A packing plant runs its own lines and pays for its own repairs. Its people still stack cartons on pallets by hand at the end of each line. It needs a column-type palletizing robot arm with its own infeed table and controls. The arm takes cartons one at a time from the plant's conveyor and stacks them on pallets standing to its left and right.

Most cartons weigh up to 35 kg. A few weigh up to 100 kg, and these may travel more slowly. They measure about 600 x 400 mm in plan and are 250 to 400 mm high, and they stand on the pallet with gaps of 15 mm at most. The machine works two shifts a day in a hall with carton dust. Plant fitters must be able to grease it and change its wearing parts. Lines are rearranged, so a fork truck must be able to carry the machine. A fence with a gate switch surrounds the cell. A carton must not drop when power or air fails.

This is a middle-priced product, and 150 are needed a year. The maker is a general machine builder with machining, sheet-metal, welding, painting and assembly shops. Its suppliers offer castings, forgings, mouldings, extrusions, electronics and drive components.

| Item | Target or limit |
|---|---|
| Load and reach | 100 kg at 1,900 mm from the machine's axis |
| Rate, cartons to 35 kg | 6 a minute, averaged over a pallet |
| Top of stack, with pallet | 2,000 mm |
| Pallet | 1,000 x 1,200 x 140 mm |
| Conveyor height | 640 mm |
| Repeat accuracy at the carton | within 3 mm |
| Hall height available | 3,700 mm |
| Mass with infeed table | 1,900 kg at most |
| Supply | 380 V three-phase, 9 kW; air at 0.5 to 0.7 MPa |
| Hold after loss of air | 4 s at least |

---

**1. What the load does to the machine**

The worst case is 100 kg at 1,900 mm. With the gripper and arm, which I estimate at 28 kg and 175 kg with the carriage, it puts about 3.6 kN m on the column. About 300 kg has to be lifted. Arm, gripper and a 100 kg carton have about 670 kg m² about the column, or 430 with a 35 kg carton.

**2. Reaching out without lifting twice**

A horizontal beam sliding through the column would need about 910 mm of travel, from the nearest carton centre at 989 mm out to 1,900. Drawn in, its tail would reach as far past the column and strike a high stack on the opposite pallet, which begins 745 mm from the axis. I use two horizontal links of 1,000 and 900 mm with vertical hinges. Gravity then puts no torque on slew, elbow or wrist, and only the lift drive works against weight. At 140 degrees of elbow the wrist comes in to 657 mm.

**3. A column stiff enough for the top layer**

The column is a 300 mm square tube with a 10 mm wall. With the carriage 2,350 mm above its foot, its slope lowers the carton by 3.6 kN m x 2,350 / EI x 1,900 = 0.5 mm. A 200 mm tube with the same wall would give 1.7 mm. A 20 mm wall would add 229 kg and bring the machine to 1,909 kg, over the limit.

The length follows from 2,010 mm of stroke, 440 mm of carriage and 130 mm at each end for plate, seat and damper: 2,710 mm with the cap.

**4. Lifting up to 300 kg, at up to 800 mm/s**

A 40 mm ball screw of 40 mm lead would turn at 1,200 rpm, but over 2.3 m, fixed at one end and supported at the other, its limit is about 970. I use a rack and a 24-tooth pinion of module 3.

- Needed: 300 kg x 9.81 = 2.9 kN.
- Given: 19.1 N m x 10 / 0.036 m = 5.3 kN, rated at 5. At 800 mm/s the motor turns at 2,120 rpm, past its rated 1,500, and 3 kW leaves at most 3.75 kN; its curve must confirm that.
- Brake: 25 N m x 10 / 0.036 m = 6.9 kN.
- Guides: about 3.0 kN m over blocks 250 mm apart gives 6 kN a block, against a rating of 60.2 kN.

Pleated bellows keep carton dust off rails and rack.

**5. Turning the column**

A sealed four-point ball slewing ring carries the tilting load and has the gear on its outer ring. A 2 kW motor drives it through 30:1 and 102/17 teeth.

- Needed: a quarter turn in 2 s peaks at 1.9 rad/s², so 430 x 1.9 = 820 N m.
- Given: 1,500 N m rated. The 3,000 N m peak is 500 N m at the pinion, which is the gearbox's rating.

Backlash of 0.15 mm at the teeth becomes 0.15 x 1,900 / 255 = 1.1 mm at the carton. Two dowels therefore fix the centre distance.

At 80 deg/s and full load the turret brings 650 J into a 700 J shock absorber. Over 30 mm, 700 J is 23 kN, acting 99 mm below the middle of the stop's seat: 2.3 kN m. The stop is therefore keyed into the turntable by a tang and does not rely on its screws.

**6. Elbow and wrist**

Both use cycloidal reducers, whose own main bearings carry the next link.

| | Elbow | Wrist |
|---|---|---|
| Needed, to full speed in 0.5 s and 0.3 s | 70 kg m² x 4.2 rad/s² = 290 N m | 2 kg m² x 10.5 rad/s² = 21 N m |
| Rated output | 410 N m | 160 N m |
| Reducer | 784 N m | 167 N m |

Slewing at the same moment roughly doubles the elbow's torque for a short time, still under its 1,000 N m peak. The elbow bearings see about 1.35 kN m of tilting with 100 kg at rest, and an estimated 1.5 while stopping, against 2.15. Neither axis has a brake, since gravity does not turn them.

The upper arm is a welded box 150 mm wide, 178 mm deep at the root and 118 at the elbow, in 6 mm plate. Its weakest section lies at the two 56 mm cable ports: 1.8 kN m / 80 cm³ = 23 MPa.

**7. Gripping from above**

Side clamps need more than the 15 mm gaps, so the gripper uses suction: 54 cups of 40 mm on a 310 x 400 mm plate. A 100 kg carton puts 981 / 54 = 18 N on each cup at rest. A cup holds 42 N at -60 kPa and 56 N at -80 kPa. Outer cups carry more while the arm accelerates, so cartons over 40 kg run at half speed and at -80 kPa.

**8. When power or air fails**

The air valve is bistable, so the ejector keeps sucking without power. A 10 l receiver covers a loss of air: 270 Nl/min for 5 s takes 22.5 l, a fall of 2.25 bar. A capacitor module of 1 kJ carries 240 W of 24 V loads for 4 s, so the axes still ramp down. After 2 s the drives lose their torque and the brakes close.

**9. Cables through three turning joints**

Cables and air run under the deck, up through the ring's bore and inside the column. They cross to the carriage in a drag chain and pass elbow and wrist in two conduits. Plugs and split glands let a fitter change one lead alone.

**10. Making 150 a year**

- Pedestal: sand-cast grey iron. Ribs, absorber lugs and hatch in one piece justify a pattern.
- Frame, column, arms and table frame: sawn tube and laser-cut plate, welded. Reducer and rail seats are machined after welding, because welding moves them.
- Covers and cabinet: laser-cut and bent sheet. No press tools pay at this number.
- Pinions: hobbed, case-hardened, ground in the bore.
- Gripper plates: aluminium, to keep mass off the wrist.
- Bought: motors, gearboxes, reducers, ring, rails, rack, dampers, bellows, chain, cups, rollers, electrical units.

**11. Assembly and service**

1. Weld the base. Build pedestal, ring and turntable on a stand, then bolt the pedestal to the deck.
2. Fit rails, rack and dampers to the column, and crane it on.
3. Lower in the slew drive; add carriage plate and lift drive.
4. Bolt on the upper arm, then elbow drive, forearm, wrist drive and gripper.
5. Fit bellows, chain, cabinet, cables and table.
6. Test brakes and stops, and zero each axis with pins.

Grease nipples serve ring, blocks, rack and both reducers. A hatch in the pedestal reaches the inner ring screws. Cups unscrew singly, bellows come off by their end frames, and each pinion comes out with its gearbox. Fork pockets on the pedestal take forks spread to 870 mm centres.

**12. Check against the brief**

The model that follows still lacks the changes named below. They hold up its release, except the added cups, which hold up only its use for plain cartons over 40 kg.

| Target | Verdict |
|---|---|
| 100 kg at 1,900 mm | Met in drives, guides and reducers by calculation; to be tested for the slewing ring and for the grip, which needs a lined or wrapped top above 40 kg. The brief promises no such top: plain ones miss the target until a larger plate has 54 x 56 / 42 = 72 cups for -60 kPa, which costs mass on the wrist and a third more ejector flow. The air receiver must grow as much, or its 5 s shrink to 5 x 54 / 72 = 3.75 s. Room for the larger plate must be worked out too: with an elbow buffer pressed home, the present one's corners clear the drag chain by only a few millimetres |
| 6 a minute | To be tested; a fourth-layer cycle works out at 7.9 s of motion |
| Stack to 2,000 mm | Met; cup lips reach 2,367 mm |
| Cartons from 250 mm high | Met; lips go down to 367 mm, so 227 mm on the pallet |
| Pallets left and right | Met; farthest carton centre 1,571 mm of 1,900, gaps drawn at 3 to 10 mm of 15 |
| Conveyor at 640 mm | Met; rollers at 640 mm, adjustable feet |
| Repeat within 3 mm | To be tested; the slew teeth alone take 1.1 mm |
| Hall height | Met; column 3,134 mm, elbow conduit an estimated 3,450 at the top stop with the elbow folded. Some 1.3 m long, it stays below 3,600 of the 3,700 even if doubled up |
| Mass | Met; 1,680 kg of 1,900 |
| Supply | Power met; motors 6.75 kW and 24 V supply 0.35 kW leave 1.9 of the 9 kW for losses. Vacuum at 0.5 MPa to be tested, as the ejector is rated at 0.6 |
| 4 s hold without air | To be tested; sized for 5 s, but the ejector's pressure falls by 2.25 bar meanwhile. Its curve must show enough vacuum there, or the receiver must grow |
| No drop when power fails | To be tested; the valve stays on suction. If the outage stops the compressor too, the carton hangs only until plant air and receiver run out; a longer hold must be worked out |
| Fork truck | Forks enter from the front, with the table unbolted and a wide fork carriage. Carrying isn't shown: balance on the forks and load on the pockets' M12 screws must be worked out |
| Two shifts, carton dust | Life not shown; it must be worked out for reducers, gearboxes and ring. The vacuum line still needs a dust filter |
| Price | Not costed; due before release |

Weak spots; any change, sum or test named here is still open:

- The elbow buffers take an estimated 290 J of their 300, and that rating is worked out from hardness. The supplier's curve must confirm it, and the catalogue the elbow reducer's ratings. A motor still pushing at 410 N m adds 410 x 16 / 160 = 41 J, which is too much: the buffers must grow, or a switch cut the elbow drive ahead of them.
- The slew absorbers have only 50 J to spare. A motor still pushing at 1,500 N m adds about 1,500 x 30 / 300 = 150 J, so the drive must be off when a stop is hit. A limit switch ahead of each stop must cut the slew drive's torque at once, without the 2 s delay; this may cost a few degrees of swing. How the arm comes off that switch again must be worked out too, as the slew brake opens only with the gate shut, when nobody can push the arm back. The spin of the motor's rotor is not in the 650 J, and must still be checked against the 50 J.
- If the slew brake closes at speed with a heavy carton, a corner cup carries an estimated 47 of its 56 N. That is a margin of 1.2 where suction asks for 2, so the slew motor needs a weaker brake, its torque to be worked out for half the cup's hold, also with the arm drawn in, where the carton stops harder. The arm will then coast further; whether it still stops short of the cabinet must be checked.
- The stops keep the upper arm off the cabinet. Only the controller keeps forearm and carton off it; its limits there must be tried at low speed.
- The rear panel stands inside the arm's sweep and serves for setting up only. The cell is run from a station on the table. With a plain gate switch, someone there could shut the gate and restart the arm onto a fitter at the panel, the cabinet or a grease nipple. The machine must therefore come with a bolt switch, not in the model yet, which the plant's fitters put on the gate. Each person who goes in hangs a padlock on its drawn bolt, which takes six, and the stop loop stays open until the last one is off. It guards only those who hang theirs, so the buyer must be asked to make that a rule.
- Three joints and the rack are reamed in place, so a spare must be reamed to its mate.

design.py (build123d, millimetres) builds the pieces and their assembly, and ends with product, the parts list, where each made piece names the folder of its shop programs. Its other words: bodies: what moves as one, the first standing still; joins: how the copies of a body hold; joints: a tree, each at 0 in the pose drawn; after: joints that move first; holds_by: the pair that keeps a setting, or hand, or load; loose: taken away before the rest moves; stops: copies that meet at the end of a range; loops: pins that close a linkage; couples: gears, screws, belts and cables; cables: drawn only; order: each copy with the way it comes from, and how far; show: about six seconds of the product at work; limp: a chain's hinge; slings: cloth or cord fast to two bodies; yearly: how many are made in a year; spec: the ratings, loads, sizes and flows of such a product; turn: leaves its place by turning; drives: what moves each axis; tools: tool points with their payload; tolerances: datums, sizes and fits that matter, by piece. Part 1 of 6:

FILE: design.py
"""Four-axis column palletizer (slew, lift, elbow, wrist), 100 kg at 1900, with its cabinet and infeed table."""

import math
from collections import namedtuple
from functools import cache, partial

from build123d import *


X, Y, Z = Vector(1, 0, 0), Vector(0, 1, 0), Vector(0, 0, 1)


def polar(r, angle):
    return r * math.cos(math.radians(angle)), r * math.sin(math.radians(angle))


def ring(diameter, count, start=0.0):
    return [polar(diameter / 2, start + 360 * k / count) for k in range(count)]


def grid(xs, ys):
    return [(x, y) for x in xs for y in ys]


def row(count, pitch, middle=0.0):
    return [middle + pitch * (k - (count - 1) / 2) for k in range(count)]


def both(value):
    return -value, value


# ---- Axes. Turret sizes run with x along the upper arm, forearm sizes with x from the elbow to the wrist.
SLEW, ELBOW, WRIST = -60, -66, 126
FRONT = -90  # the middle of the slew range faces the table
SLEW_SWING, ELBOW_SWING, WRIST_SWING = 145, 140, 180
UPPER_ARM, FOREARM = 1000, 900

# ---- Standard screws; on the moving bodies and in the stops they go in with thread locker
PITCH = {3: 0.5, 4: 0.7, 5: 0.8, 6: 1, 8: 1.25, 10: 1.5, 12: 1.75, 16: 2, 20: 2.5}
CLEAR = {3: 3.4, 4: 4.5, 5: 5.5, 6: 6.6, 8: 9, 10: 11, 12: 13.5, 16: 17.5, 20: 22}
HEAD = {3: 5.5, 4: 7, 5: 8.5, 6: 10, 8: 13, 10: 16, 12: 18, 16: 24}
SOCKET = {3: 2.5, 4: 3, 5: 4, 6: 5, 8: 6, 10: 8, 12: 10, 16: 14}
COUNTERBORE = {6: (11, 7), 8: (15, 9), 10: (18, 11), 12: (20, 13), 16: (26, 14)}
G34, G14, G18 = 26.44, 13.16, 9.73  # pipe threads G3/4, G1/4 and G1/8
TIGHT = 0.03  # dowel seats are reamed this much under size
M4_LOCK_NUT, M5_LOCK_NUT, M5_WELD_NUT = (4, 7, 5), (5, 8, 6.2), (5, 10, 4)  # thread, across flats, height
M6_NUT, M8_NUT, M10_NUT, M12_THIN_NUT, M16_NUT = (6, 10, 5.2), (8, 13, 6.8), (10, 16, 8.4), (12, 18, 6), (16, 24, 14.8)
M6_WASHER = (12, 6.4, 1.6)  # ISO 7089: outside, bore, thickness
GROMMET_LIP = 2
EDGE_BREAK = 0.25  # on the cut edges that a hand meets, where the piece is too large for the tumbler
FINE = 1.5  # pitch of gland, conduit, plug and shock absorber threads
NIPPLE, PLUG = 6, 16  # threads of the grease nipples (DIN 71412) and the screw plugs (DIN 908)
ZERO_PIN = 7  # reamed holes that line up at each axis's zero, where its encoder is set

# ---- Base frame
BASE_W, BASE_FRONT, BASE_BACK = 1460, -670, 1170
BEAM_W, BEAM_H, BEAM_WALL = 80, 120, 5
DECK_T, FASCIA_T = 20, 10
DECK = BEAM_H + DECK_T
GUIDE_W, GUIDE_H, GUIDE_WALL, GUIDE_L, GUIDE_X, GUIDE_Z, GUIDE_CAP_T = 40, 80, 4, 1040, 532, 20, 3
CROSS_Y = (BASE_FRONT + GUIDE_W + BEAM_W / 2, BASE_BACK - BEAM_W / 2)
LONG_L = CROSS_Y[1] - CROSS_Y[0] - BEAM_W
INNER_BEAM, OUTER_BEAM = 240, BASE_W / 2 - BEAM_W / 2
TIE_L = OUTER_BEAM - INNER_BEAM - BEAM_W
LEDGE_L = BASE_W / 2 - GUIDE_X
GUIDE_SCREWS = grid((-660, -560, 560, 660), (BASE_FRONT + GUIDE_W / 2,))
GUIDE_PEGS, GUIDE_LIFT = (16, LEDGE_L - 16), 10  # screw heads in the ledge, over which the guide is lifted in
ANCHORS = grid(both(620), row(4, 500, 230))  # for M20 floor anchors
CABLE_BORE, CABLE_Z, RISER = 160, BEAM_H / 2, (0, 970)
AIR_PORT, AIR_PORT_D = (-150, 720), 24
RECEIVER, RECEIVER_D, RECEIVER_H, RECEIVER_SCREWS = (-490, 930), 220, 330, grid((0,), both(124))
TABLE_X = -40
LINK_W, LINK_H, LINK_WALL, LINK_Z, LINK_L, LINK_T, LINK_BORE = 60, 80, 5, 70, 750, 10, 30
LINK_SCREWS = grid(both(48), (15, 105))

# ---- Pedestal; heights from the deck
FOOT_W, FOOT_D, FOOT_T, FOOT_R = 690, 660, 35, 70
PEDESTAL_H, PEDESTAL_R, SHOULDER_Z, SEAT_R = 180, 275, 110, 248
PEDESTAL_WALL, SEAT_T, PEDESTAL_BORE, DRAFT = 20, 30, 380, 2  # the heads of the ring's inner screws turn in the bore
RIB_T, RIB_R, RIB_H, BLEND = 32, 322, 133, 4
FOOT_SCREWS = grid(both(200), both(280)) + grid(both(312), both(45))
SLEW_HIT, STOP_R, STOP_Z = SLEW_SWING + 1, 300, 148  # where the slew stop meets a shock absorber
ABSORBER_D, ABSORBER_L, ABSORBER_STROKE, ABSORBER_OUT, BUTTON_L = 36, 100, 30, 15, 10  # the turret brings 650 J at full speed and load
LUG_ANGLE = 180 - SLEW_HIT - 3  # from the rear; the stop stands square to the absorber at half of its stroke
LUG, LUG_AT, LUG_FACE, LUG_FLOOR, LUG_TOP, LUG_CUTTER = (140, 64), (270, 100), 77, 121, 174, 20
LUG_STOCK, LUG_BAND = 4, (252, 376)  # between these radii the lugs are faced with the ring seat: the slew pinion's washer passes 4 above them
SEAT_HOLES = ring(430, 4)  # for the mill's clamping screws
HATCH, HATCH_Z, HATCH_PAD = (110, 54), 82, (290, 164, 126)  # a torque wrench goes in here, and slewing brings each inner ring screw to it; the pad's face, width and top
HATCH_COVER, HATCH_SCREWS = (148, 76), grid(both(66), both(26))
POCKET_W, POCKET_H, POCKET_L, POCKET_WALL, POCKET_X, POCKET_Y = 200, 120, 160, 8, 435, 170
FORK_PLATE, FORK_T, FORK_SCREWS = (-105, 152), 15, grid((130,), both(40))

# ---- Slew: ring, pinion and turntable
# Two dowels, in a bore and a slot that are cut in one setting with the gearbox seat, fix the centre distance; ring and pinion give 0.15 of backlash.
SEAT = DECK + PEDESTAL_H
SLEW_MODULE, RING_TEETH, SLEW_TEETH, RING_THINNING, SLEW_THINNING = 5, 102, 17, 0.1, 0.05
SLEW_CENTRE = SLEW_MODULE * (RING_TEETH + SLEW_TEETH) / 2
RING_BORE, RACE_D, RACE_BALL, OUTER_H, INNER_H, RING_STEP = 300, 400, 20, 46, 50, 10
OUTER_CIRCLE, INNER_CIRCLE = 456, 340  # the outer screws go down into the pedestal, the inner ones up into the turntable
OUTER_SCREWS, INNER_SCREWS, RING_DOWELS = ring(OUTER_CIRCLE, 20, 9), ring(INNER_CIRCLE, 20, 9), ring(INNER_CIRCLE, 2, 90)
DOWEL_SLOT = (2, 12.04)  # travel and width; it points at the first dowel, and takes up the scatter of the ring's two holes
RING_TIGHT = 0.01  # the ring is bought with its second dowel hole K7: the lightest fit that holds an m6 pin, as it lies near the raceway
KEY_WAYS = [polar(OUTER_CIRCLE / 2, side * 154) for side in both(1)]  # a key reaches each outer screw through one of these
RACE_GREASE, TEETH_GREASE = polar(185, 162), polar(SLEW_MODULE * RING_TEETH / 2, 164)  # under the motor cover
SLEW_ZERO = 198  # on the outer screws' circle
DISC_Z, DISC_T, DISC_R = SEAT + RING_STEP + INNER_H, 24, 282
STOP_X, STOP_RELIEF = 279, 0.5  # the stop bears only on the end of its tang; its back stands off the turntable's flat
DISC_FLAT = STOP_X - STOP_RELIEF
TAIL, TAIL_W = 430, 220
CLAMP_HOLES = grid((-400,), both(85)) + grid((120,), both(60))  # tapped for the slings and the mill's clamps
SKIRT_R, SKIRT_NOSE, SKIRT_H, SKIRT_T = 276, 66, 56, 2
SKIRT_ANGLE = 180 - math.degrees(math.acos((SKIRT_R - SKIRT_NOSE) / SLEW_CENTRE))  # where its straights begin
STOP_W, STOP_T, STOP_H, STOP_DROP, STOP_SCREWS = 75, 40, 124, 1, grid(both(24), (-12,))  # the drop keeps it clear of the column's flange
TANG_W, TANG_L, TANG_PLAY, NOTCH_CUTTER = 72, 65, 0.04, 10  # the stop is keyed into the turntable
CHOCK, CHOCK_T = [(212, TANG_W / 2), (269, TANG_W / 2), (236, 110), (186, 110)], 10  # two chocks deepen the notch's flanks
TANG_H = DISC_T + CHOCK_T - STOP_DROP  # 700 J into an absorber twist it with 2.3 kN m: 245 MPa on the flanks, 120 MPa of shear

# ---- Column
FLANGE_Z, FLANGE_D, FLANGE_T = DISC_Z + DISC_T, 540, 20
COLUMN_SCREWS = [polar(245, side * (60 + 22.5 * k)) for side in both(1) for k in range(5)]
COLUMN_DOWELS = [polar(245, side * 48) for side in both(1)]
COLUMN_Z, COLUMN_W, COLUMN_L, COLUMN_WALL, COLUMN_R, COLUMN_X = FLANGE_Z + FLANGE_T, 300, 2700, 10, 20, 5
FACE, REAR, CAP_T = COLUMN_X + COLUMN_W / 2, COLUMN_X - COLUMN_W / 2, 10
TOP = COLUMN_Z + COLUMN_L + CAP_T
HOIST, HOIST_BOSS_D, HOIST_BOSS_T = (35, 2590), 56, 20
PORT_D, REAR_PORT_Z = 56, 965
PAD_T, PAD_SHOULDER = 15, 5  # rails and rack are pushed against a milled shoulder
RAIL_X, RAIL_Y, RAIL_Z, RAIL_L, RAIL_W, RAIL_H = FACE + PAD_T, 105, 494, 2560, 34, 29  # size 35 profile rail
RAIL_HOLES, RAIL_PAD = row(32, 80, RAIL_L / 2), (45, RAIL_W / 2, 10)  # the pad's width, its shoulder's place and width
RAIL_PAD_L = RAIL_L / 2  # two lengths under each rail, to suit the gantry mill
BLOCK_H, BLOCK_W, BLOCK_L, BLOCK_SCREWS = 55, 70, 139, grid(both(36), both(25))
END_T, BUFFER_X, BUFFER_SEAT = 10, 195, (70, 70, 66)
BUFFER_D, BUFFER_L, BUFFER_STROKE = 62, 54, 25  # the loaded carriage brings 290 J; with a buffer pressed home, 55 of rail is left
BELLOWS_W, BELLOWS_BACK, COLLAR, COLLAR_W, BELLOWS_SCREWS = 320, 185, 10, 20, row(4, 80)
COLLAR_PLAY = 1  # across the end plates and the carriage's tongues, so that the bought frames go over their paint
FOLDS, PLEAT = 38, 33  # each fold opens to 58 and closes to 2.5: 2204 and 95, for 2155 and 95 with the buffers pressed home
COVER_W, COVER_T, COVER_LIP, COVER_SCREWS = 200, 2, 28, (520, 740, 960)
COVER_LINE = [(REAR, 1017), (-255, 1017), (-430, 870), (-430, 477)]
COVER_TOE = (-360, COLUMN_Z + 4)
VENTS, VENT_L, VENT_W = grid(row(14, 16, -295), (613, 763)), 108, 6

# ---- Carriage and lift drive; heights as drawn
CARRIAGE_X, CARRIAGE_T, CARRIAGE_Z, CARRIAGE_H, TONGUE_W = RAIL_X + BLOCK_H, 24, 1687, 430, BELLOWS_W - 2 * COLLAR_W - COLLAR_PLAY
CARRIAGE_FACE = CARRIAGE_X + CARRIAGE_T
CARRIAGE_LOW, CARRIAGE_HIGH = CARRIAGE_Z - CARRIAGE_H / 2, CARRIAGE_Z + CARRIAGE_H / 2
BLOCKS = grid(both(RAIL_Y), both(125))
CARRIAGE_SCREWS = [(y + b, z + a) for y, z in BLOCKS for a, b in BLOCK_SCREWS]
BLOCK_DOWELS = [(y + BLOCK_W / 2 + 4, z) for y, z in BLOCKS if y > 0]  # the master rail's blocks are pushed against these
BLOCK_NIPPLE = 42  # above the rail's seat, in the end that faces the other block
TONGUE_ZS = (-CARRIAGE_H / 2, CARRIAGE_H / 2 + COLLAR)  # the lower bellows' frame lies between the cheeks
STRIKER, STRIKER_SCREWS = (60, 40, 60), grid(both(16), (0,))  # behind the plate, so that a buffer is met on its whole face
STRIKER_ZS = (TONGUE_ZS[0] + STRIKER[1] / 2, TONGUE_ZS[1] - STRIKER[1] / 2)
COLLAR_ZS = (TONGUE_ZS[0] + COLLAR / 2, TONGUE_ZS[1] - COLLAR / 2)
CHEEK_T, CHEEK_W, CHEEK_SCREWS = 3, 70, row(3, 170)
BUFFER_ZS = (COLUMN_Z + END_T + BUFFER_SEAT[2], TOP - END_T - BUFFER_SEAT[2])
LIFT_DOWN = BUFFER_ZS[0] + BUFFER_L - (CARRIAGE_Z + TONGUE_ZS[0])  # from buffer to buffer; the controller's limits lie 5 inside
LIFT_UP = BUFFER_ZS[1] - BUFFER_L - (CARRIAGE_Z + TONGUE_ZS[1])
LIFT_Z, LIFT_MODULE, LIFT_TEETH, RACK_TEETH, RACK_W, RACK_BACK = 1576, 3, 24, 230, 30, 26  # rack and pinion
RACK_PITCH, RACK_Y = math.pi * LIFT_MODULE, LIFT_MODULE * LIFT_TEETH / 2
RACK_Z, RACK_L, RACK_LINE = LIFT_Z - 104 * RACK_PITCH, round(RACK_TEETH * RACK_PITCH), 15
RACK_HOLES, RACK_DOWELS, RACK_PAD = row(18, 125, RACK_L / 2), row(2, 2000, RACK_L / 2), (35, RACK_BACK - RACK_LINE, 6)
RACK_THINNING, LIFT_THINNING = 0.1, 0.2  # the carriage's weight keeps this mesh on one flank
GREASER, LIFT_ZERO = (14, 1678), (-40, 1678)  # between gearbox and arm

# ---- Drives, to their catalogue sizes
Motor = namedtuple("Motor", "name frame spigot circle screw shaft reach flange body brake cap plug grams torque")
SLEW_MOTOR = Motor("AC servo motor 130, 2 kW 380 V, with 8 N m brake and absolute encoder", 130, 110, 145, 8, 22, 55, 14, 170, 45, 30, 22, 11000, 9.55)
LIFT_MOTOR = Motor("AC servo motor 180, 3 kW 380 V, with 25 N m brake and absolute encoder", 180, 114.3, 200, 12, 35, 65, 20, 160, 45, 28, 22, 21000, 19.1)
ELBOW_MOTOR = Motor("AC servo motor 130, 1 kW 380 V, with absolute encoder", 130, 110, 145, 8, 22, 55, 14, 112, 0, 30, 16, 6500, 4.77)
WRIST_MOTOR = Motor("AC servo motor 80, 750 W 380 V, with absolute encoder", 80, 70, 90, 6, 19, 35, 8, 86, 0, 20, 16, 2700, 2.39)
Gearbox = namedtuple("Gearbox", "name ratio length turn motor grams")
SLEW_GEARBOX = Gearbox("planetary gearbox 142, two stages, 30:1, 500 N m", 30, 200, 45, SLEW_MOTOR, 17000)
LIFT_GEARBOX = Gearbox("planetary gearbox 142, one stage, 10:1, 450 N m", 10, 135, 0, LIFT_MOTOR, 15000)
BOX_W, BOX_SPIGOT, BOX_CIRCLE, BOX_FLANGE, ADAPTER_L = 142, 130, 165, 24, 45
ADAPTER_PILOT, ADAPTER_SCREWS, ADAPTER_GRIP, SET_SCREW_Z = 70, ring(90, 4, 45), 28, 25  # the set screw's depth under the motor's flange
SPIGOT_L, SPIGOT_CHAMFER, GEAR_WEB = 5, 2.9, 8  # the chamfer takes a 2 mm O-ring
SHAFT_D, SHAFT_SHOULDER, SHAFT_END, KEY_W, KEY_TOP = 40, 33, 75, 12, 23  # DIN 6885 key 12 x 8
PINION_L, WASHER_D, WASHER_T = 44, 52, 9
Reducer = namedtuple("Reducer", "name ratio flange pilot flange_t above below carrier circle hub_circle hub_count room screw screw_l motor grams")
ELBOW_REDUCER = Reducer("cycloidal reducer size 80 of the compact (N) series, 190 across, 101:1, 784 N m, 2150 N m tilting", 101, 190, 160, 20, 22, 18, 130, 175, 100, 8, 126, 8, 35, ELBOW_MOTOR, 9300)
WRIST_REDUCER = Reducer("cycloidal reducer size 20, 81:1, 167 N m, 880 N m tilting", 81, 145, 120, 16, 20, 27, 100, 134, 70, 6, 94, 6, 25, WRIST_MOTOR, 4700)
CARRIER_OUT, RECESS, CASE_SCREWS, CORD, SEAT_SPARE, HOUSING_WEB = 8, 4, 16, 3, 2, 25
DIAMOND_D, DIAMOND_SHANK, DIAMOND_HEAD, DIAMOND_LAND, DIAMOND_PLAY = 8, 14, 10, 1.6, 0.03  # the carrier's pilot centres the next link, and this pin only clocks it: it yields 0.07 along the radius
NIPPLE_ANGLE, ZERO_ABOVE, ZERO_BELOW, ZERO_DEPTH = 105, 34, 12, 8  # on each housing's far side; a two-pin gauge joins its zero hole to the one in the next link

# ---- Upper arm
ROOT_T, ROOT_W, ROOT_LOW = 20, 300, 1690
ROOT_FACE = CARRIAGE_FACE + ROOT_T
ROOT_SCREWS, ROOT_DOWELS = grid(both(RAIL_Y), (1712, 1752, 1812, 1880)), grid(both(135), (1712,))
ARM_W, PLATE, ARM_LOW, ARM_HIGH, ARM_ROOT_HIGH, ARM_KINK, BEND_R = 150, 6, 1710, 1828, 1888, 670, 10
PROUD = 4  # the housings stand out from the plates, for the fillet weld
ELBOW_D, ELBOW_Z = 196, ARM_LOW - PROUD
SPARE_HOLES = grid((666, 701), (1731, 1778))
TOP_PORT, LOW_PORT, PORT_COVER_D, PORT_COVER_T, PORT_SCREWS = 737, 720, 100, 8, ring(82, 4, 45)
CONDUIT_D, CONDUIT_THREAD, FITTING_H, GLAND_THREAD, SPLIT_GLAND, GLAND_H = 42, 36, 48, 20, 25, 22
LEAD_D = 8  # the encoders' and the small motors' cables, rated for drag chains
ELBOW_GLANDS = grid((830,), both(0.2 * ELBOW_MOTOR.frame))
ARM_STOP_X, ARM_STOP, ARM_STOP_SCREWS = 840, (70, 50, 50), grid(both(22), both(13))
STOP_PAD, WINDOW_PLAY = (84, 110, 20), 0.4  # the stop passes a window in the arm's bottom and is screwed to a pad inside

# ---- Forearm
ELBOW_OUT = ELBOW_Z - ELBOW_REDUCER.flange_t - ELBOW_REDUCER.below - CARRIER_OUT
FOREARM_W, BOSS_D, BOSS_BORE, BOSS_WEB, BOSS_LOW, BOSS_COVER_T = 120, 170, 130, 22, 1562, 3
BOSS_SCREWS = ring(150, 4, 45)
WRIST_D, WRIST_Z = 150, 1693
WRIST_TOP = WRIST_Z + WRIST_REDUCER.room
FOREARM_TOP = [(0, ELBOW_OUT), (210, ELBOW_OUT), (540, WRIST_TOP - PROUD), (FOREARM, WRIST_TOP - PROUD)]
FOREARM_LOW = [(0, BOSS_LOW + PROUD), (280, BOSS_LOW + PROUD), (740, WRIST_Z + PROUD), (FOREARM, WRIST_Z + PROUD)]
FOREARM_PORTS = [(605, 15), (705, 0)]
WRIST_GLANDS = grid((775,), both(20))
HAND_HOLE_AT, HAND_HOLE, HAND_COVER, HAND_SCREWS = (690, 1740), (200, 44), (250, 60), grid(both(115), both(18))  # for turning the leads up to their glands
ELBOW_HIT, HIT_R, HIT_Z = ELBOW_SWING + 0.5, UPPER_ARM - ARM_STOP_X, 24  # the buffers meet the stop squarely at this angle
ELBOW_BUFFER, BUFFER_FLOOR, BUFFER_LUG = (70, 40, 60), 8, (55, 45)  # the loaded forearm brings 290 J; with a buffer pressed home, forearm and gripper stand clear of the drag chain

# ---- Drag chain and its hoods
CHAIN_Y, CHAIN_W, CHAIN_DEPTH, CHAIN_PITCH, CHAIN_LINKS, LINK_PLATE, BRACKET_DROP = -210, 70, 56, 70, 23, 3, 56
FIXED_PORT, MOVING_PORT = (25, 1968), (339, 1775)
LINK_SWING = both(27)  # without the links' back stops
CHAIN_R = (MOVING_PORT[0] - FIXED_PORT[0]) / 2
HOOD_T, HOOD_HALF, HOOD_SHORT, HOOD_LONG, HOOD_END = 3, 31, 36, 120, 247
HOOD_SCREWS, CHAIN_DROP, CHAIN_SCREWS = grid(both(46), both(28)), 105, both(15)

# ---- Tool flange and gripper
WRIST_OUT = WRIST_Z - WRIST_REDUCER.flange_t - WRIST_REDUCER.below - CARRIER_OUT
TOOL_D, TOOL_Z, TOOL_RECESS, TOOL_WEB = 166, 1610, 96, 18
TOOL_SCREWS, TOOL_DOWELS = ring(140, 6, 0), ring(140, 2, 30)
STEM_FLANGE_D, STEM_FLANGE_T, STEM_D, STEM_WALL, STEM_Z = 170, 10, 108, 4, 1407
STEM_L = TOOL_Z - STEM_FLANGE_T - STEM_Z
WINDOW_Z, WINDOW, GUSSET = 48, (56, 28), (40, 90, 6)
SOLE_W, SOLE_D, SOLE_T = 150, 220, 10
CUP_PITCH, CUP_D, CUP_H = (54, 45), 40, 52
CUP_XS, CUP_YS = row(6, CUP_PITCH[0]), row(9, CUP_PITCH[1])
BAR_W, BAR_H, BAR_L = 30, 30, 340
SOLE_SCREWS, BAR_SCREWS = grid(both(CUP_PITCH[0]), both(90)), grid(both(CUP_PITCH[0]), both(150))
LID_SCREWS = grid(both(2 * CUP_PITCH[0]), (-175, -45, 45, 175)) + grid((0,), both(175))
PAD_W, PAD_D, LID_T, CUP_PLATE_T = 310, 400, 15, 18
GASKET_T, GASKET_GAP = 2.5, M6_WASHER[2]  # closed-cell foam, squeezed down to a washer on each screw
LID_TOP = STEM_Z - SOLE_T - BAR_H
CUP_Z = LID_TOP - LID_T - GASKET_GAP - CUP_PLATE_T
CHANNEL_W, CHANNEL_DEPTH = 16, 8
VACUUM_PORT, BLOW_PORT, GAUGE_PORT = (130, 112), (CUP_XS[-2], 135), (CUP_XS[0], 62)
VACUUM_BORE, VACUUM_HOSE, HOSE_SOCKET = 19, 22, 24  # the 54 cups ask for 450 Nl/min, and at -60 kPa this bore would pass 1070
SHELF_X, SHELF_Y, SHELF_H, SHELF_L, SHELF_T = 112, -100, 96, 100, 4
SHELF_SCREWS, SHELF_CONDUIT = grid((135,), (SHELF_Y - 35, SHELF_Y + 35)), (80, SHELF_Y - 8)
EJECTOR_Y, EJECTOR_Z, EJECTOR_L, EJECTOR_H, EJECTOR_T, EJECTOR_SCREWS, EJECTOR_PORT = -20, 60, 160, 44, 38, both(45), 12
VALVE, VALVE_SCREWS, VALVE_W, VALVE_H = (135, 10), both(22), 26, 28
BLOW_VALVE, BLOW_SCREWS = (135, 155), both(11)
LAMP, SIGHT, SIGHT_D = (-92, 108), (-2 * CUP_PITCH[0], CUP_PITCH[1] / 2), 18  # the carton sensor looks down between four cups
SENSOR, SENSOR_Z, SENSOR_HOLES, SENSOR_SCREWS = (12, 20, 32), 72, grid((0,), both(10)), grid((22,), both(7))

# ---- Cabinet and operator panel; they stand clear of the upper arm even with a shock absorber pressed home
CABINET_W, CABINET_FRONT, CABINET_BACK, CABINET_H, SHEET, RETURN = 600, 770, 1090, 1170, 2, 32
CABINET_TOP, FLOOR_T = DECK + CABINET_H, 3
CABINET_SCREWS = grid(both(240), (870, 1040))
STRIP_W, STRIP_T, STRIP_L = 50, 5, CABINET_W - 2 * RETURN  # sill and lintel
DOOR_D, DOOR_GAP, DOOR_EDGE, SEAL_W, SEAL_H, SEAL_INSET = 18, 2, 25, 20, 18, 6
HINGE_AT, HINGE_ZS, HINGE_D, HINGE_L = (CABINET_W / 2 + 8, CABINET_BACK - 6), row(2, 770, CABINET_H / 2), 14, 80
CAM_L, CAM_LAP, LOCK_D, LOCK_FLATS = 45, 10, 22, 20
LOCKS = grid((STRIP_L / 2 + CAM_LAP - CAM_L,), row(2, 570, CABINET_H / 2))
BACKPLATE_W, BACKPLATE_H, BACKPLATE_T, BACKPLATE_LEG, BACKPLATE_Z = 480, 940, 3, 24, 780  # it is wired on the bench, and goes in through the door
BACKPLATE_STUDS, STUD_L, STUD_SPACER = grid(both(215), both(445)), 40, (16, 10, 25)
BACKPLATE_Y = CABINET_FRONT + SHEET + STUD_SPACER[2] + BACKPLATE_T
ENTRY, ENTRY_WINDOW, ENTRY_SCREWS = (196, 70, 17), (136, 50), grid(both(88), both(22))  # seals the floor, so that all cooling air passes the filter
ENTRY_HOLES, ENTRY_CABLES = grid(row(6, 22), both(12)), (7, 7, 6, 10, 8, 8, 8, 8, 11, 6, 8, 8)
FAN, FAN_HOLE, FAN_SCREWS, FILTER, FILTER_T = (950, 1020), 112, grid(both(52.5), both(52.5)), (-1000, 420), 15
ISOLATOR, ISOLATOR_SCREWS, ISOLATOR_DEPTH, ISOLATOR_PLATE = (980, 800), grid(both(24), both(24)), 50, 6
INLETS, SWITCH_INLET = grid((950, 870), (120,)), (-900, 120)  # mains and the gate switch of the cell's fence; the pressure switch
REGULATOR, REGULATOR_SCREWS, REGULATOR_PORTS = (-850, 300), grid(both(32), (45,)), both(66)  # all air stays outside the cabinet
Unit = namedtuple("Unit", "name size grams spots material", defaults=["PC-ABS V0"])
UNITS = {
    "Large drive": Unit("servo drive 380 V 3 kW 12 A, 30 A peak, 24 V logic supply, EtherCAT, safe torque off, braking chopper", (90, 250, 200), 3600, grid(both(55), (-70,))),
    "Small drive": Unit("servo drive 380 V 1 kW 4 A, 12 A peak, 24 V logic supply, EtherCAT, safe torque off, dynamic brake, 100 W braking resistor built in", (60, 170, 180), 1500, grid(both(55), (-345,))),
    "Motion controller": Unit("motion controller, four axes, 24 V 10 W", (200, 120, 70), 900, [(-125, 185)]),
    "Mains filter": Unit("mains filter 380 V 30 A", (90, 150, 60), 1200, [(-175, -70)], "steel"),
    "Power supply": Unit("enclosed power supply 24 V 350 W, 14.6 A, fused and current-limited", (115, 215, 30), 760, [(175, -70)], "aluminium"),
}
UNIT_TAB = 9
DIN_RAIL, DIN_RAIL_L, DIN_RAIL_Y, DIN_RAIL_SCREWS = (35, 27, 7.5, 1), 400, 365, row(3, 175)  # top-hat rail TS 35 x 7.5, EN 60715: width, foot, height, thickness
RAIL_UNITS = {
    "Mains terminals": Unit("terminal blocks 6 mm2 for three phases, neutral and earth", (40, 56, 48), 90, [(-164, DIN_RAIL_Y)], "PA6 V0"),
    "Breaker": Unit("circuit breaker 3-pole 25 A", (54, 85, 75), 380, [(-117, DIN_RAIL_Y)]),
    "Contactor": Unit("contactor 3-pole 25 A, coil 24 V, two auxiliary make contacts and a mirror contact", (54, 90, 100), 520, grid((-63, -9), (DIN_RAIL_Y,))),
    "Safety relay": Unit("safety relay, two channels, monitored reset, instant and 2 s delayed outputs, feedback loop, 24 V", (45, 100, 115), 300, [(41, DIN_RAIL_Y)]),
    "Hold-up module": Unit("capacitor hold-up module 24 V 15 A, 1 kJ, with a supply-lost contact", (70, 125, 125), 1000, [(99, DIN_RAIL_Y)]),
    "Control terminals": Unit("ten terminal blocks 2.5 mm2 for 24 V, the five on plus fused", (50, 72, 56), 130, [(159, DIN_RAIL_Y)], "PA6 V0"),
    "End bracket": Unit("end bracket 8 mm", (8, 46, 35), 10, grid(both(188), (DIN_RAIL_Y,)), "PA6 V0"),
}
RESISTOR, RESISTOR_AT, RESISTOR_YS, RESISTOR_LEAD = (330, 60, 30), (520, 850), both(38), 22  # outside the cabinet, with the deck as their heat sink
RESISTOR_SCREWS = both(RESISTOR[0] / 2 + UNIT_TAB)
RESISTOR_INLETS = [(RESISTOR_AT[1] + y, RESISTOR_LEAD) for y in RESISTOR_YS]
CAGE_W, CAGE_H, CAGE_LIP, CAGE_XS = 156, 65, 24, (CABINET_W / 2 + 2 - RESISTOR_AT[0], 195)
CAGE_SCREWS, CAGE_VENTS = grid(both(160), both(93)), row(22, 16)
BOARD, BOARD_AT, BOARD_HOLES, STANDOFF_H = (200, 100, 1.6), (110, 185), grid(row(3, 95), both(45)), 10
DECK_EARTH, PLATE_EARTH, DOOR_EARTH = (160, 990), (-210, -380), (-200, 120)
BOARD_PLUGS = grid(row(7, 27), (-32,))
TOWER, TOWER_SCREWS, TOWER_CAP, ROOF_GLAND = (-256, 870), ring(54, 3, 90), 18, (40, 1055)
POST_X, POST_W, POST_D, POST_WALL, PANEL_TOP, PANEL_LOW = 498, 40, 60, 4, 1876, 1335
POST_Y, POST_FOOT_T, POST_SCREWS = BASE_BACK - POST_D / 2 - 10, 10, grid(both(45), (0,))
PANEL_SCREWS, BORDER = grid(both(POST_X), (1450, 1846)) + [(0, PANEL_TOP - POST_W / 2)], 63
SCREEN_AT, SCREEN, SCREEN_SCREWS = (25, 1632), (272, 200), grid(both(144), both(80))
BUTTONS = grid((25, 200), (1437,))

# ---- Infeed table; x from its middle
LEG, LEG_WALL, LEG_X, LEG_YS, LEG_LOW, LEG_HIGH, LEG_PLATE_T = 50, 3, 405, (-1390, -2490), 100, 535, 10
TABLE_TIE_L, TIE_Z, UPPER_TIE_Z = 2 * LEG_X - LEG, 135, 245
STRETCHER, STRETCHER_PLATE, STRETCHER_SCREWS = (60, 40, 3), (140, 48, 8), both(57)
SLEEVE_D = 14  # spacers in the ties
TIE_HOLES, FOOT_HOLES = both(88), ring(66, 2, 75)
STRETCHER_L = LEG_YS[0] - LEG_YS[1] - LEG - 2 * STRETCHER_PLATE[2]
SIDE_X, SIDE_W, SIDE_H, SIDE_WEB, SIDE_FLANGE, SIDE_YS = 395, 40, 95, 5, 8, (-2640, -1290)
SIDE_Z, SIDE_LINE = LEG_HIGH + LEG_PLATE_T, 24
SIDE_TOP = SIDE_Z + SIDE_H
LEG_SCREWS = grid((SIDE_X + SIDE_LINE - LEG_X,), both(42))
ROLLER_D, ROLLER_PITCH, ROLLER_HEAD, BELT_T, BELT_W, BELT_XS = 50, 80, 42, 3, 14, (SIDE_X - 70, SIDE_X - 40)
ROLLER_Z, ROLLER_YS, SHORT_Y, SHORT_L = SIDE_TOP - ROLLER_D / 2, row(14, ROLLER_PITCH, -1980), -2605, 340
END_BAR, END_BAR_WALL, POST_T, POST_TOE = (40, 25), 2, 5, 30
SPINDLE_D = 14
HEX_SHAFT, HEX_HOLE, HEX_L, HEX_BORE = 11, 11.2, 16, 6  # the motor roller's hexagon, threaded M12 x 1, takes its torque and brings its lead out
GUARD_X, GUARD_TOP, GUARD_LOW, GUARD_YS = 295, 664, 605, (-2620, -1385)
GUARD_SCREWS, FENCE_SCREWS = row(4, 380, -2000), row(3, 500, -2000)
FENCE_X, FENCE_L, FENCE, FENCE_LIP = 335, 1190, (32, 68, 6), 14
END_STOP_Y, END_STOP_H, END_STOP_T, END_STOP_SCREW_Y = -1330, 130, 4, -1308
BOX_Y, BOX, BOX_HANGERS = -1613, (60, 240, 245), both(90)
EYE_Y, EYE_SCREWS = -1405, both(14)
STATION_Y, STATION, STATION_SCREWS, STATION_BUTTONS = -2575, (124, 68, 53), grid(both(35), (0,)), row(3, 38)  # 2600 from the slew axis, beyond the arm and its carton

# ---- What the robot works on
PALLET, PALLET_X = (1010, 1200, 140), -1243
CARTON, INFEED_CARTON = (590, 395, 405), (430, 520, 405)


# ---- Features that many pieces share
def at(x, y, z, up=Z, along=None):
    """A place whose z points along up."""
    return Location(Plane((x, y, z), x_dir=along or (Y if up.X else X), z_dir=up))


def block(x0, x1, y0, y1, z0, z1, mode=Mode.ADD):
    with Locations(((x0 + x1) / 2, (y0 + y1) / 2, (z0 + z1) / 2)):
        Box(abs(x1 - x0), abs(y1 - y0), abs(z1 - z0), mode=mode)


def boss(d, height, face=Location(), points=((0, 0),), mode=Mode.ADD):
    with Locations(face), Locations(*points):
        Cylinder(d / 2, abs(height), align=(Align.CENTER, Align.CENTER, Align.MIN if height > 0 else Align.MAX), mode=mode)


def drill(d, depth, face, points=((0, 0),)):
    boss(d, -depth, face, points, Mode.SUBTRACT)


def tap(d, depth, face, points):
    """Blind thread, drilled three pitches deeper."""
    drill(d, depth, face, points)
    drill(d - PITCH[d], depth + 3 * PITCH[d], face, points)


def counterbore(d, depth, face, points):
    drill(CLEAR[d], depth, face, points)
    drill(*COUNTERBORE[d], face, points)


def circles(d, points=((0, 0),)):
    with Locations(*points):
        Circle(d / 2, mode=Mode.SUBTRACT)


def outline(points, mode=Mode.ADD):
    turn = sum(a[0] * b[1] - a[1] * b[0] for a, b in zip(points, [*points[1:], points[0]]))
    Polygon(*(points if turn > 0 else points[::-1]), align=None, mode=mode)


def round_off(sketch, points, r):
    fillet([sketch.vertices().sort_by_distance(p)[0] for p in points], r)


def turned(profile, mode=Mode.ADD):
    """Revolves (radius, z) corners about z."""
    with BuildSketch(Plane.XZ) as half:
        outline(profile)
    revolve(half.sketch, Axis.Z, mode=mode)


def beside(line, t):
    """The line that runs t to the left of this one."""
    ways = [(Vector(b) - Vector(a)).normalized() for a, b in zip(line, line[1:])]
    normals = [Vector(-w.Y, w.X) for w in (ways[0], *ways, ways[-1])]
    return [tuple(Vector(p) + (m + n) * (t / (1 + m.dot(n))))[:2] for p, m, n in zip(line, normals, normals[1:])]


def folded(line, t, r, plane, start, end):
    """Sheet of thickness t, to the left of the line, with bends of inner radius r, from start to end along the plane's normal."""
    other = beside(line, t)
    with BuildSketch(plane.offset(start)) as section:
        outline([*line, *other[::-1]])
        for a, b, c, twin in zip(line, line[1:], line[2:], other[1:]):
            left = (Vector(b) - Vector(a)).cross(Vector(c) - Vector(b)).Z * t > 0
            round_off(section, [b], r + abs(t) * left)
            round_off(section, [twin], r + abs(t) * (not left))
    extrude(section.sketch, end - start, dir=plane.z_dir)


def break_edges(piece, size, covered=CONDUIT_THREAD):
    """Chamfers the sharp outside edges; holes up to the diameter covered lie under screws, glands and fittings. A size of 0 leaves the piece as cut."""
    if not size:
        return
    sides = {}
    for face in piece.faces():
        for edge in face.edges():
            sides.setdefault(edge, []).append(face.normal_at(edge @ 0.5))
    hidden = lambda edge: edge.is_closed and edge.radius <= covered / 2
    sharp = lambda edge, a, b: a.cross(b).dot(edge % 0.5) > 0.5
    chamfer([edge for edge, normals in sides.items() if not hidden(edge) and sharp(edge, normals[0], normals[-1])], size)


def box_tube(w, h, wall, length):
    with BuildSketch() as section:
        RectangleRounded(w, h, 2 * wall)
        RectangleRounded(w - 2 * wall, h - 2 * wall, wall, mode=Mode.SUBTRACT)
    extrude(section.sketch, length)


def gear(module, teeth, thinning, phase=0.0):
    """Involute outline, 20 degrees, with a tooth at the angle phase."""
    pitch, pressure = module * teeth / 2, math.radians(20)
    base, root, tip = pitch * math.cos(pressure), pitch - 1.25 * module, pitch + module
    involute = lambda a: math.tan(a) - a
    half = lambda r: math.degrees((math.pi * module / 2 - thinning) / (2 * pitch) + involute(pressure) - involute(math.acos(min(base / r, 1))))
    low, foot = root + module / 2, math.degrees(0.4 * module / root)  # the hob's rounding of the root
    radii = [low + (tip - low) * (k / 7) ** 1.4 for k in range(8)]
    edges = []
    for k in range(teeth):
        middle, step = phase + 360 * k / teeth, 360 / teeth
        for side in both(1):
            edges.append(Edge.make_spline([Vector(polar(r, middle + side * half(r))) for r in radii]))
            edges.append(Edge.make_three_point_arc(*(polar(r, middle + side * (half(low) + out * foot)) for r, out in ((low, 0), (root + 0.15 * module, 0.34), (root, 1)))))
        edges.append(Edge.make_three_point_arc(*(polar(tip, middle + side * half(tip)) for side in (-1, 0, 1))))
        edges.append(Edge.make_three_point_arc(*(polar(root, middle + a) for a in (half(low) + foot, step / 2, step - half(low) - foot))))
    return Face(Wire(edges))


def radial(diameter, angle, z):
    """A place on the outside of a barrel."""
    return Rot(0, 0, angle) * at(diameter / 2, 0, z, X)


# ---- Base frame
def receiver_screws():
    return [(RECEIVER[0] + x, RECEIVER[1] + y) for x, y in RECEIVER_SCREWS]


def entry_screws():
    return [(RISER[0] + x, RISER[1] + y) for x, y in ENTRY_SCREWS]


def resistor_screws():
    return [(RESISTOR_AT[0] + x, RESISTOR_AT[1] + y) for x, y in grid(RESISTOR_SCREWS, RESISTOR_YS) + CAGE_SCREWS]


def deck_screws():
    return [(x + side * POST_X, POST_Y) for side in both(1) for x, _ in POST_SCREWS] + CABINET_SCREWS + receiver_screws()


def make_deck_plate(edge=EDGE_BREAK):
    with BuildPart() as plate:
        with BuildSketch():
            with Locations((0, (BASE_FRONT + BASE_BACK) / 2)):
                Rectangle(BASE_W, BASE_BACK - BASE_FRONT)
            circles(CABLE_BORE, [(0, 0), RISER])
            circles(CLEAR[20], ANCHORS)
            circles(AIR_PORT_D, [AIR_PORT])
            circles(16, FOOT_SCREWS)
            circles(12, GUIDE_SCREWS)
            circles(10, deck_screws())
            circles(6, [DECK_EARTH])
            circles(5, entry_screws() + resistor_screws())
        extrude(amount=DECK_T)
        break_edges(plate, edge, covered=CLEAR[16])
    return plate.part


def make_fascia(edge=EDGE_BREAK):
    with BuildPart() as plate:
        with BuildSketch():
            Rectangle(BASE_W, BEAM_H, align=(Align.CENTER, Align.MIN))
            with Locations(*grid(both(BASE_W / 2), (GUIDE_Z,))):
                Rectangle(2 * LEDGE_L + 4, GUIDE_H + GUIDE_LIFT, align=(Align.CENTER, Align.MIN), mode=Mode.SUBTRACT)
            circles(50, grid(both(468), (CABLE_Z + 4,)))
            with Locations(*grid((-392, -188, 188, 392), (100,)), *grid((-408, -230, 230, 408), (20,))):
                SlotOverall(130, FASCIA_T, mode=Mode.SUBTRACT)
            circles(LINK_BORE, [(TABLE_X, LINK_Z)])
            circles(10, [(TABLE_X + x, z) for x, z in LINK_SCREWS])
        extrude(amount=FASCIA_T)
        break_edges(plate, edge)
    return plate.part


def make_cross_beam(edge=EDGE_BREAK):
    with BuildPart() as beam:
        box_tube(BEAM_W, BEAM_H, BEAM_WALL, BASE_W)
        drill(LINK_BORE, BEAM_W, at(BEAM_W / 2, LINK_Z - BEAM_H / 2, BASE_W / 2 + TABLE_X, X))
        break_edges(beam, edge)
    return beam.part


def vented_tube(w, h, wall, length):
    with BuildPart() as tube:
        box_tube(w, h, wall, length)
        drill(6.6, wall, at(0, -h / 2, length / 2, -Y))  # weld vent
    return tube.part


def make_long_beam():
    return vented_tube(BEAM_W, BEAM_H, BEAM_WALL, LONG_L)


def make_base_tie():
    return vented_tube(BEAM_W, BEAM_H, BEAM_WALL, TIE_L)


def make_guide_ledge():
    with BuildPart() as ledge:
        block(*both((GUIDE_W - FASCIA_T) / 2), *both(GUIDE_Z / 2), 0, LEDGE_L)
        drill(8, GUIDE_Z, at(-FASCIA_T / 2, GUIDE_Z / 2, 0, Y), [(0, -z) for z in GUIDE_PEGS])
    return ledge.part


def make_pallet_guide():
    with BuildPart() as guide:
        box_tube(GUIDE_W, GUIDE_H, GUIDE_WALL, GUIDE_L)
        drill(HEAD[8] + 0.5, GUIDE_WALL, at(0, -GUIDE_H / 2, 0, -Y), grid((0,), GUIDE_PEGS))
    return guide.part


def make_guide_cap():
    with BuildPart() as cap:
        with BuildSketch():
            RectangleRounded(GUIDE_W, GUIDE_H, 2 * GUIDE_WALL)
        extrude(amount=GUIDE_CAP_T)
    return cap.part


def make_link_flange():
    with BuildPart() as flange:
        with BuildSketch():
            with Locations((0, BEAM_H / 2 + 2)):
                RectangleRounded(130, BEAM_H + 2, 4)
            circles(LINK_BORE, [(0, LINK_Z)])
            circles(CLEAR[10], LINK_SCREWS)
        extrude(amount=LINK_T)
    return flange.part


def make_link_tube(edge=EDGE_BREAK):
    with BuildPart() as tube:
        box_tube(LINK_W, LINK_H, LINK_WALL, LINK_L)
        drill(CLEAR[10], LINK_WALL, at(0, LINK_H / 2, BASE_FRONT - LINK_T - LEG_YS[0], Y))
        break_edges(tube, edge)
    return tube.part


# ---- Pedestal
def pedestal_hollow():
    slope, inner, ceiling = math.tan(math.radians(DRAFT)), PEDESTAL_R - PEDESTAL_WALL, PEDESTAL_H - SEAT_T
    with BuildPart() as hollow:
        with BuildSketch(Plane.XZ) as half:
            knee, eave, lip = (inner - SHOULDER_Z * slope, SHOULDER_Z - 10), (SEAT_R - PEDESTAL_WALL + 6, ceiling), (PEDESTAL_BORE / 2, ceiling)
            outline([(0, -10), (inner + 10 * slope, -10), knee, eave, lip, (PEDESTAL_BORE / 2 - 2 * SEAT_T * slope, ceiling + 2 * SEAT_T), (0, ceiling + 2 * SEAT_T)])
            round_off(half, [knee], 60)
            round_off(half, [eave, lip], 10)
        revolve(axis=Axis.Z)
    return hollow.part


def lug_frame(side):
    return Rot(0, 0, 90 - side * LUG_ANGLE)


def hatch_face():
    """The face of the hatch's pad, which keeps its draft."""
    return Pos(HATCH_PAD[0], 0, FOOT_T - 1) * Rot(0, -DRAFT, 0) * at(0, 0, HATCH_Z - FOOT_T + 1, X)


def hatch_window():
    with BuildPart() as window:
        with BuildSketch(Plane(hatch_face())):
            RectangleRounded(*HATCH, 15)
        extrude(amount=-3 * PEDESTAL_WALL)
    return window.part


def pedestal_pattern(stock=0.0):
    """The casting's outside, with stock on the ring seat and under the foot."""
    slope, top, inner = math.tan(math.radians(DRAFT)), PEDESTAL_H + stock, PEDESTAL_R - PEDESTAL_WALL
    with BuildPart() as casting:
        with BuildSketch(Plane.XY.offset(-stock)) as foot:
            RectangleRounded(FOOT_W + 2 * stock * slope, FOOT_D + 2 * stock * slope, FOOT_R + stock * slope)
        extrude(amount=FOOT_T + stock, taper=DRAFT)
        with BuildSketch(Plane.XZ) as half:
            shoulder = (PEDESTAL_R - (SHOULDER_Z - FOOT_T) * slope, SHOULDER_Z)
            outline([(0, 1), (PEDESTAL_R + 20, 1), (PEDESTAL_R + 20, FOOT_T), (PEDESTAL_R, FOOT_T), shoulder, (SEAT_R, PEDESTAL_H),
                     *([(SEAT_R - stock * slope, top)] if stock else []), (0, top)])
            round_off(half, [(PEDESTAL_R, FOOT_T)], 10)
            round_off(half, [shoulder], 80)
        revolve(axis=Axis.Z)
        with BuildPart(mode=Mode.PRIVATE) as rib:
            with BuildSketch(Plane.XY.offset(FOOT_T - 1)):
                SlotOverall(2 * (RIB_R - inner), RIB_T)
            extrude(amount=RIB_H - FOOT_T, taper=DRAFT)
            with Locations(at(RIB_R - inner, 0, FOOT_T + 5) * Rot(0, -12, 0)):
                Box(60, 60, 400, align=(Align.MIN, Align.CENTER, Align.CENTER), mode=Mode.SUBTRACT)
        with PolarLocations(inner, 4, 45):
            add(rib.part)
        fillet(casting.edges(Select.NEW), BLEND)
        for side in both(1):  # lugs for the shock absorbers
            with BuildSketch(Plane.XY.offset(-stock)):
                with Locations(lug_frame(side) * Pos(LUG_AT[0], side * LUG_AT[1])):
                    RectangleRounded(*[size + 2 * stock * slope for size in LUG], 12 + stock * slope)
            extrude(amount=LUG_TOP + LUG_STOCK + stock, taper=DRAFT)
            fillet(casting.edges(Select.NEW).filter_by(lambda edge: edge.center().Z > 0.1), BLEND / 2)
        with BuildSketch(Plane.XY.offset(FOOT_T - 1)):
            with Locations((HATCH_PAD[0], 0)):
                RectangleRounded(3 * PEDESTAL_WALL, HATCH_PAD[1], 7, align=(Align.MAX, Align.CENTER))
        extrude(amount=HATCH_PAD[2] - FOOT_T + 1, taper=DRAFT)
        fillet(casting.edges(Select.NEW), BLEND)
    return casting.part


def fork_places():
    return [Rot(0, 0, turn) * at(-POCKET_X, y, 0) for turn in (0, 180) for y in both(POCKET_Y)]


def fork_screws():
    return [tuple((place * Pos(*p)).position)[:2] for place in fork_places() for p in FORK_SCREWS]


def lug_faces():
    """The milled faces against which the shock absorbers are locked."""
    return [lug_frame(side) * at(STOP_R, side * LUG_FACE, STOP_Z, -Y * side) for side in both(1)]


def lug_cuts():
    return [[(lug_frame(side) * Pos(STOP_R + x, side * (LUG_FACE - LUG_CUTTER / 2))).position for x in (55, -28)] for side in both(1)]


def make_pedestal():
    with BuildPart() as pedestal:
        add(pedestal_pattern())
        add(pedestal_hollow(), mode=Mode.SUBTRACT)
        add(hatch_window(), mode=Mode.SUBTRACT)
        tap(5, 10, hatch_face(), HATCH_SCREWS)
        turned([*grid(LUG_BAND, (LUG_TOP,)), *grid(LUG_BAND[::-1], (PEDESTAL_H,))], Mode.SUBTRACT)
        tap(12, 20, at(0, 0, PEDESTAL_H), OUTER_SCREWS)
        drill(CLEAR[8], SEAT_T, at(0, 0, PEDESTAL_H), SEAT_HOLES)
        counterbore(16, FOOT_T, at(0, 0, FOOT_T), FOOT_SCREWS)
        drill(12, FOOT_T, at(0, 0, FOOT_T), fork_screws())
        with BuildSketch(Plane.XY.offset(LUG_FLOOR)):
            for a, b in lug_cuts():
                SlotCenterPoint((a + b) / 2, b, LUG_CUTTER)
        extrude(amount=PEDESTAL_H - LUG_FLOOR, mode=Mode.SUBTRACT)
        for face in lug_faces():
            drill(ABSORBER_D, LUG[1], face)
    return pedestal.part


def make_hatch_cover():
    with BuildPart() as cover:
        with BuildSketch():
            RectangleRounded(*HATCH_COVER, 6)
            circles(CLEAR[5], HATCH_SCREWS)
        extrude(amount=SHEET)
    return cover.part

def make_fork_plate():
    with BuildPart() as plate:
        with BuildSketch():
            with Locations((sum(FORK_PLATE) / 2, 0)):
                RectangleRounded(FORK_PLATE[1] - FORK_PLATE[0], POCKET_L, 5)
            circles(CLEAR[12], FORK_SCREWS)
        extrude(amount=FORK_T)
    return plate.part


def make_fork_pocket():
    with BuildPart() as pocket:
        box_tube(POCKET_W, POCKET_H, POCKET_WALL, POCKET_L)
    return pocket.part


# ---- Turntable and slew drive
def box_screws(box):
    return ring(BOX_CIRCLE, 4, 45 + box.turn)


def slew_zero(turn=0):
    return [polar(OUTER_CIRCLE / 2, SLEW_ZERO + turn)]


def turntable_blank():
    with BuildPart() as disc:
        with BuildSketch() as plan:
            corner = Vector(-TAIL, TAIL_W / 2)
            tangent = math.degrees(math.atan2(corner.Y, corner.X) - math.acos(DISC_R / corner.length))
            Circle(DISC_R)
            outline([polar(DISC_R, tangent), (-TAIL, TAIL_W / 2), (-TAIL, -TAIL_W / 2), polar(DISC_R, -tangent), (0, 0)])
            round_off(plan, grid((-TAIL,), both(TAIL_W / 2)), 30)
            with Locations((DISC_FLAT, 0)):
                Rectangle(20, 200, align=(Align.MIN, Align.CENTER), mode=Mode.SUBTRACT)
            circles(CABLE_BORE)
            circles(BOX_SPIGOT, [(-SLEW_CENTRE, 0)])
            circles(10, [(x - SLEW_CENTRE, y) for x, y in box_screws(SLEW_GEARBOX)])
            circles(16, COLUMN_SCREWS)
            circles(12, INNER_SCREWS)
            circles(12 - TIGHT, COLUMN_DOWELS + RING_DOWELS[:1])
            circles(8, CLAMP_HOLES)
            circles(PLUG - 2, KEY_WAYS)
            circles(CLEAR[NIPPLE], [RACE_GREASE, TEETH_GREASE])
            circles(ZERO_PIN, slew_zero())
        extrude(amount=DISC_T)
    return disc.part


def make_turntable(edge=EDGE_BREAK):
    floor = STOP_X - TANG_L
    with BuildPart() as disc:
        add(turntable_blank())
        break_edges(disc, edge, BOX_SPIGOT)
        with BuildSketch():  # the notch for the slew stop; the cutter runs out in both corners
            with Locations((floor, 0)):
                Rectangle(2 * TANG_L, TANG_W, align=(Align.MIN, Align.CENTER))
            with Locations((floor + NOTCH_CUTTER / 2, 0)):
                SlotCenterToCenter(TANG_W, NOTCH_CUTTER, rotation=90)
        extrude(amount=DISC_T, mode=Mode.SUBTRACT)
        with BuildSketch():
            with Locations(RING_DOWELS[1]):
                SlotCenterToCenter(*DOWEL_SLOT, rotation=90)
        extrude(amount=DISC_T, mode=Mode.SUBTRACT)
        tap(12, 22, at(floor, 0, DISC_T - STOP_DROP, X), STOP_SCREWS)
    return disc.part


def make_gear_skirt():
    with BuildPart() as skirt:
        with BuildSketch():
            for inset, mode in ((0, Mode.ADD), (SKIRT_T, Mode.SUBTRACT)):
                big = [Vector(polar(SKIRT_R - inset, a)) for a in (-SKIRT_ANGLE, 0, SKIRT_ANGLE)]
                small = [Vector(polar(SKIRT_NOSE - inset, a)) - X * SLEW_CENTRE for a in (SKIRT_ANGLE, 180, -SKIRT_ANGLE)]
                with BuildLine():
                    ThreePointArc(*big)
                    Line(big[2], small[0])
                    ThreePointArc(*small)
                    Line(small[2], big[0])
                make_face(mode=mode)
            with Locations(Pos((big[2] + small[0]) / 2) * Rot(0, 0, SKIRT_ANGLE)):  # the seam
                Rectangle(10, 1, mode=Mode.SUBTRACT)
        extrude(amount=SKIRT_H, dir=Z)
        with BuildSketch(Plane.XY.offset(SKIRT_H)):  # lets the stop's tang through
            outline([(0, 0), *grid((SKIRT_R + 1,), both(TANG_W / 2 + 3))])
        extrude(amount=-CHOCK_T - 2, mode=Mode.SUBTRACT)
    return skirt.part


def make_stop_chock():
    """Welded under the turntable, against a gauge that stands in the notch."""
    with BuildPart() as chock:
        with BuildSketch():
            outline(CHOCK)
        extrude(amount=CHOCK_T)
    return chock.part


def make_slew_stop():
    with BuildPart() as stop:
        block(*both(STOP_W / 2), -STOP_H, 0, 0, STOP_T)
        block(*both((TANG_W - TANG_PLAY) / 2), -TANG_H, 0, -TANG_L, 0)
        counterbore(12, STOP_T + TANG_L, at(0, 0, STOP_T), STOP_SCREWS)
    return stop.part


def pinion_profile(module, teeth, face, length, stock=0.0):
    """The turned blank; it bears on the shaft's shoulder at z = 0. stock stays in the bore for grinding."""
    tip, hub, bore, recess = module * (teeth / 2 + 1), 29, SHAFT_D / 2 - stock, WASHER_D / 2 + 0.5
    neck = [(hub - 1, 0), (hub, -1), (hub, face - length), (tip - 1, face - length)] if face < length else [(tip - 1, 0)]
    end = [(recess, -length), (recess, -PINION_L)] if length > PINION_L else []
    return [(bore, -1), (bore + 1, 0), *neck, (tip, face - length - 1), (tip, 1 - length), (tip - 1, -length), *end, (bore, -PINION_L)]


def pinion(module, teeth, face, length, thinning):
    with BuildPart() as wheel:
        turned(pinion_profile(module, teeth, face, length))
        extrude(gear(module, teeth, thinning), length, dir=-Z, mode=Mode.INTERSECT)
        block(0, KEY_TOP + 0.3, *both(KEY_W / 2), 0, -length, Mode.SUBTRACT)
    return wheel.part


SLEW_PINION, LIFT_PINION = (SLEW_MODULE, SLEW_TEETH, 50, 50), (LIFT_MODULE, LIFT_TEETH, 30, PINION_L)


def make_slew_pinion():
    return pinion(*SLEW_PINION, SLEW_THINNING)


def make_lift_pinion():
    return pinion(*LIFT_PINION, LIFT_THINNING)


WASHER_PROFILE = [(6.75, 0), (WASHER_D / 2 - 0.5, 0), (WASHER_D / 2, 0.5), (WASHER_D / 2, WASHER_T - 4), (WASHER_D / 2 - 4, WASHER_T), (13.45, WASHER_T), (6.75, WASHER_T - 6.7)]


def make_pinion_washer():
    with BuildPart() as washer:
        turned(WASHER_PROFILE)
    return washer.part
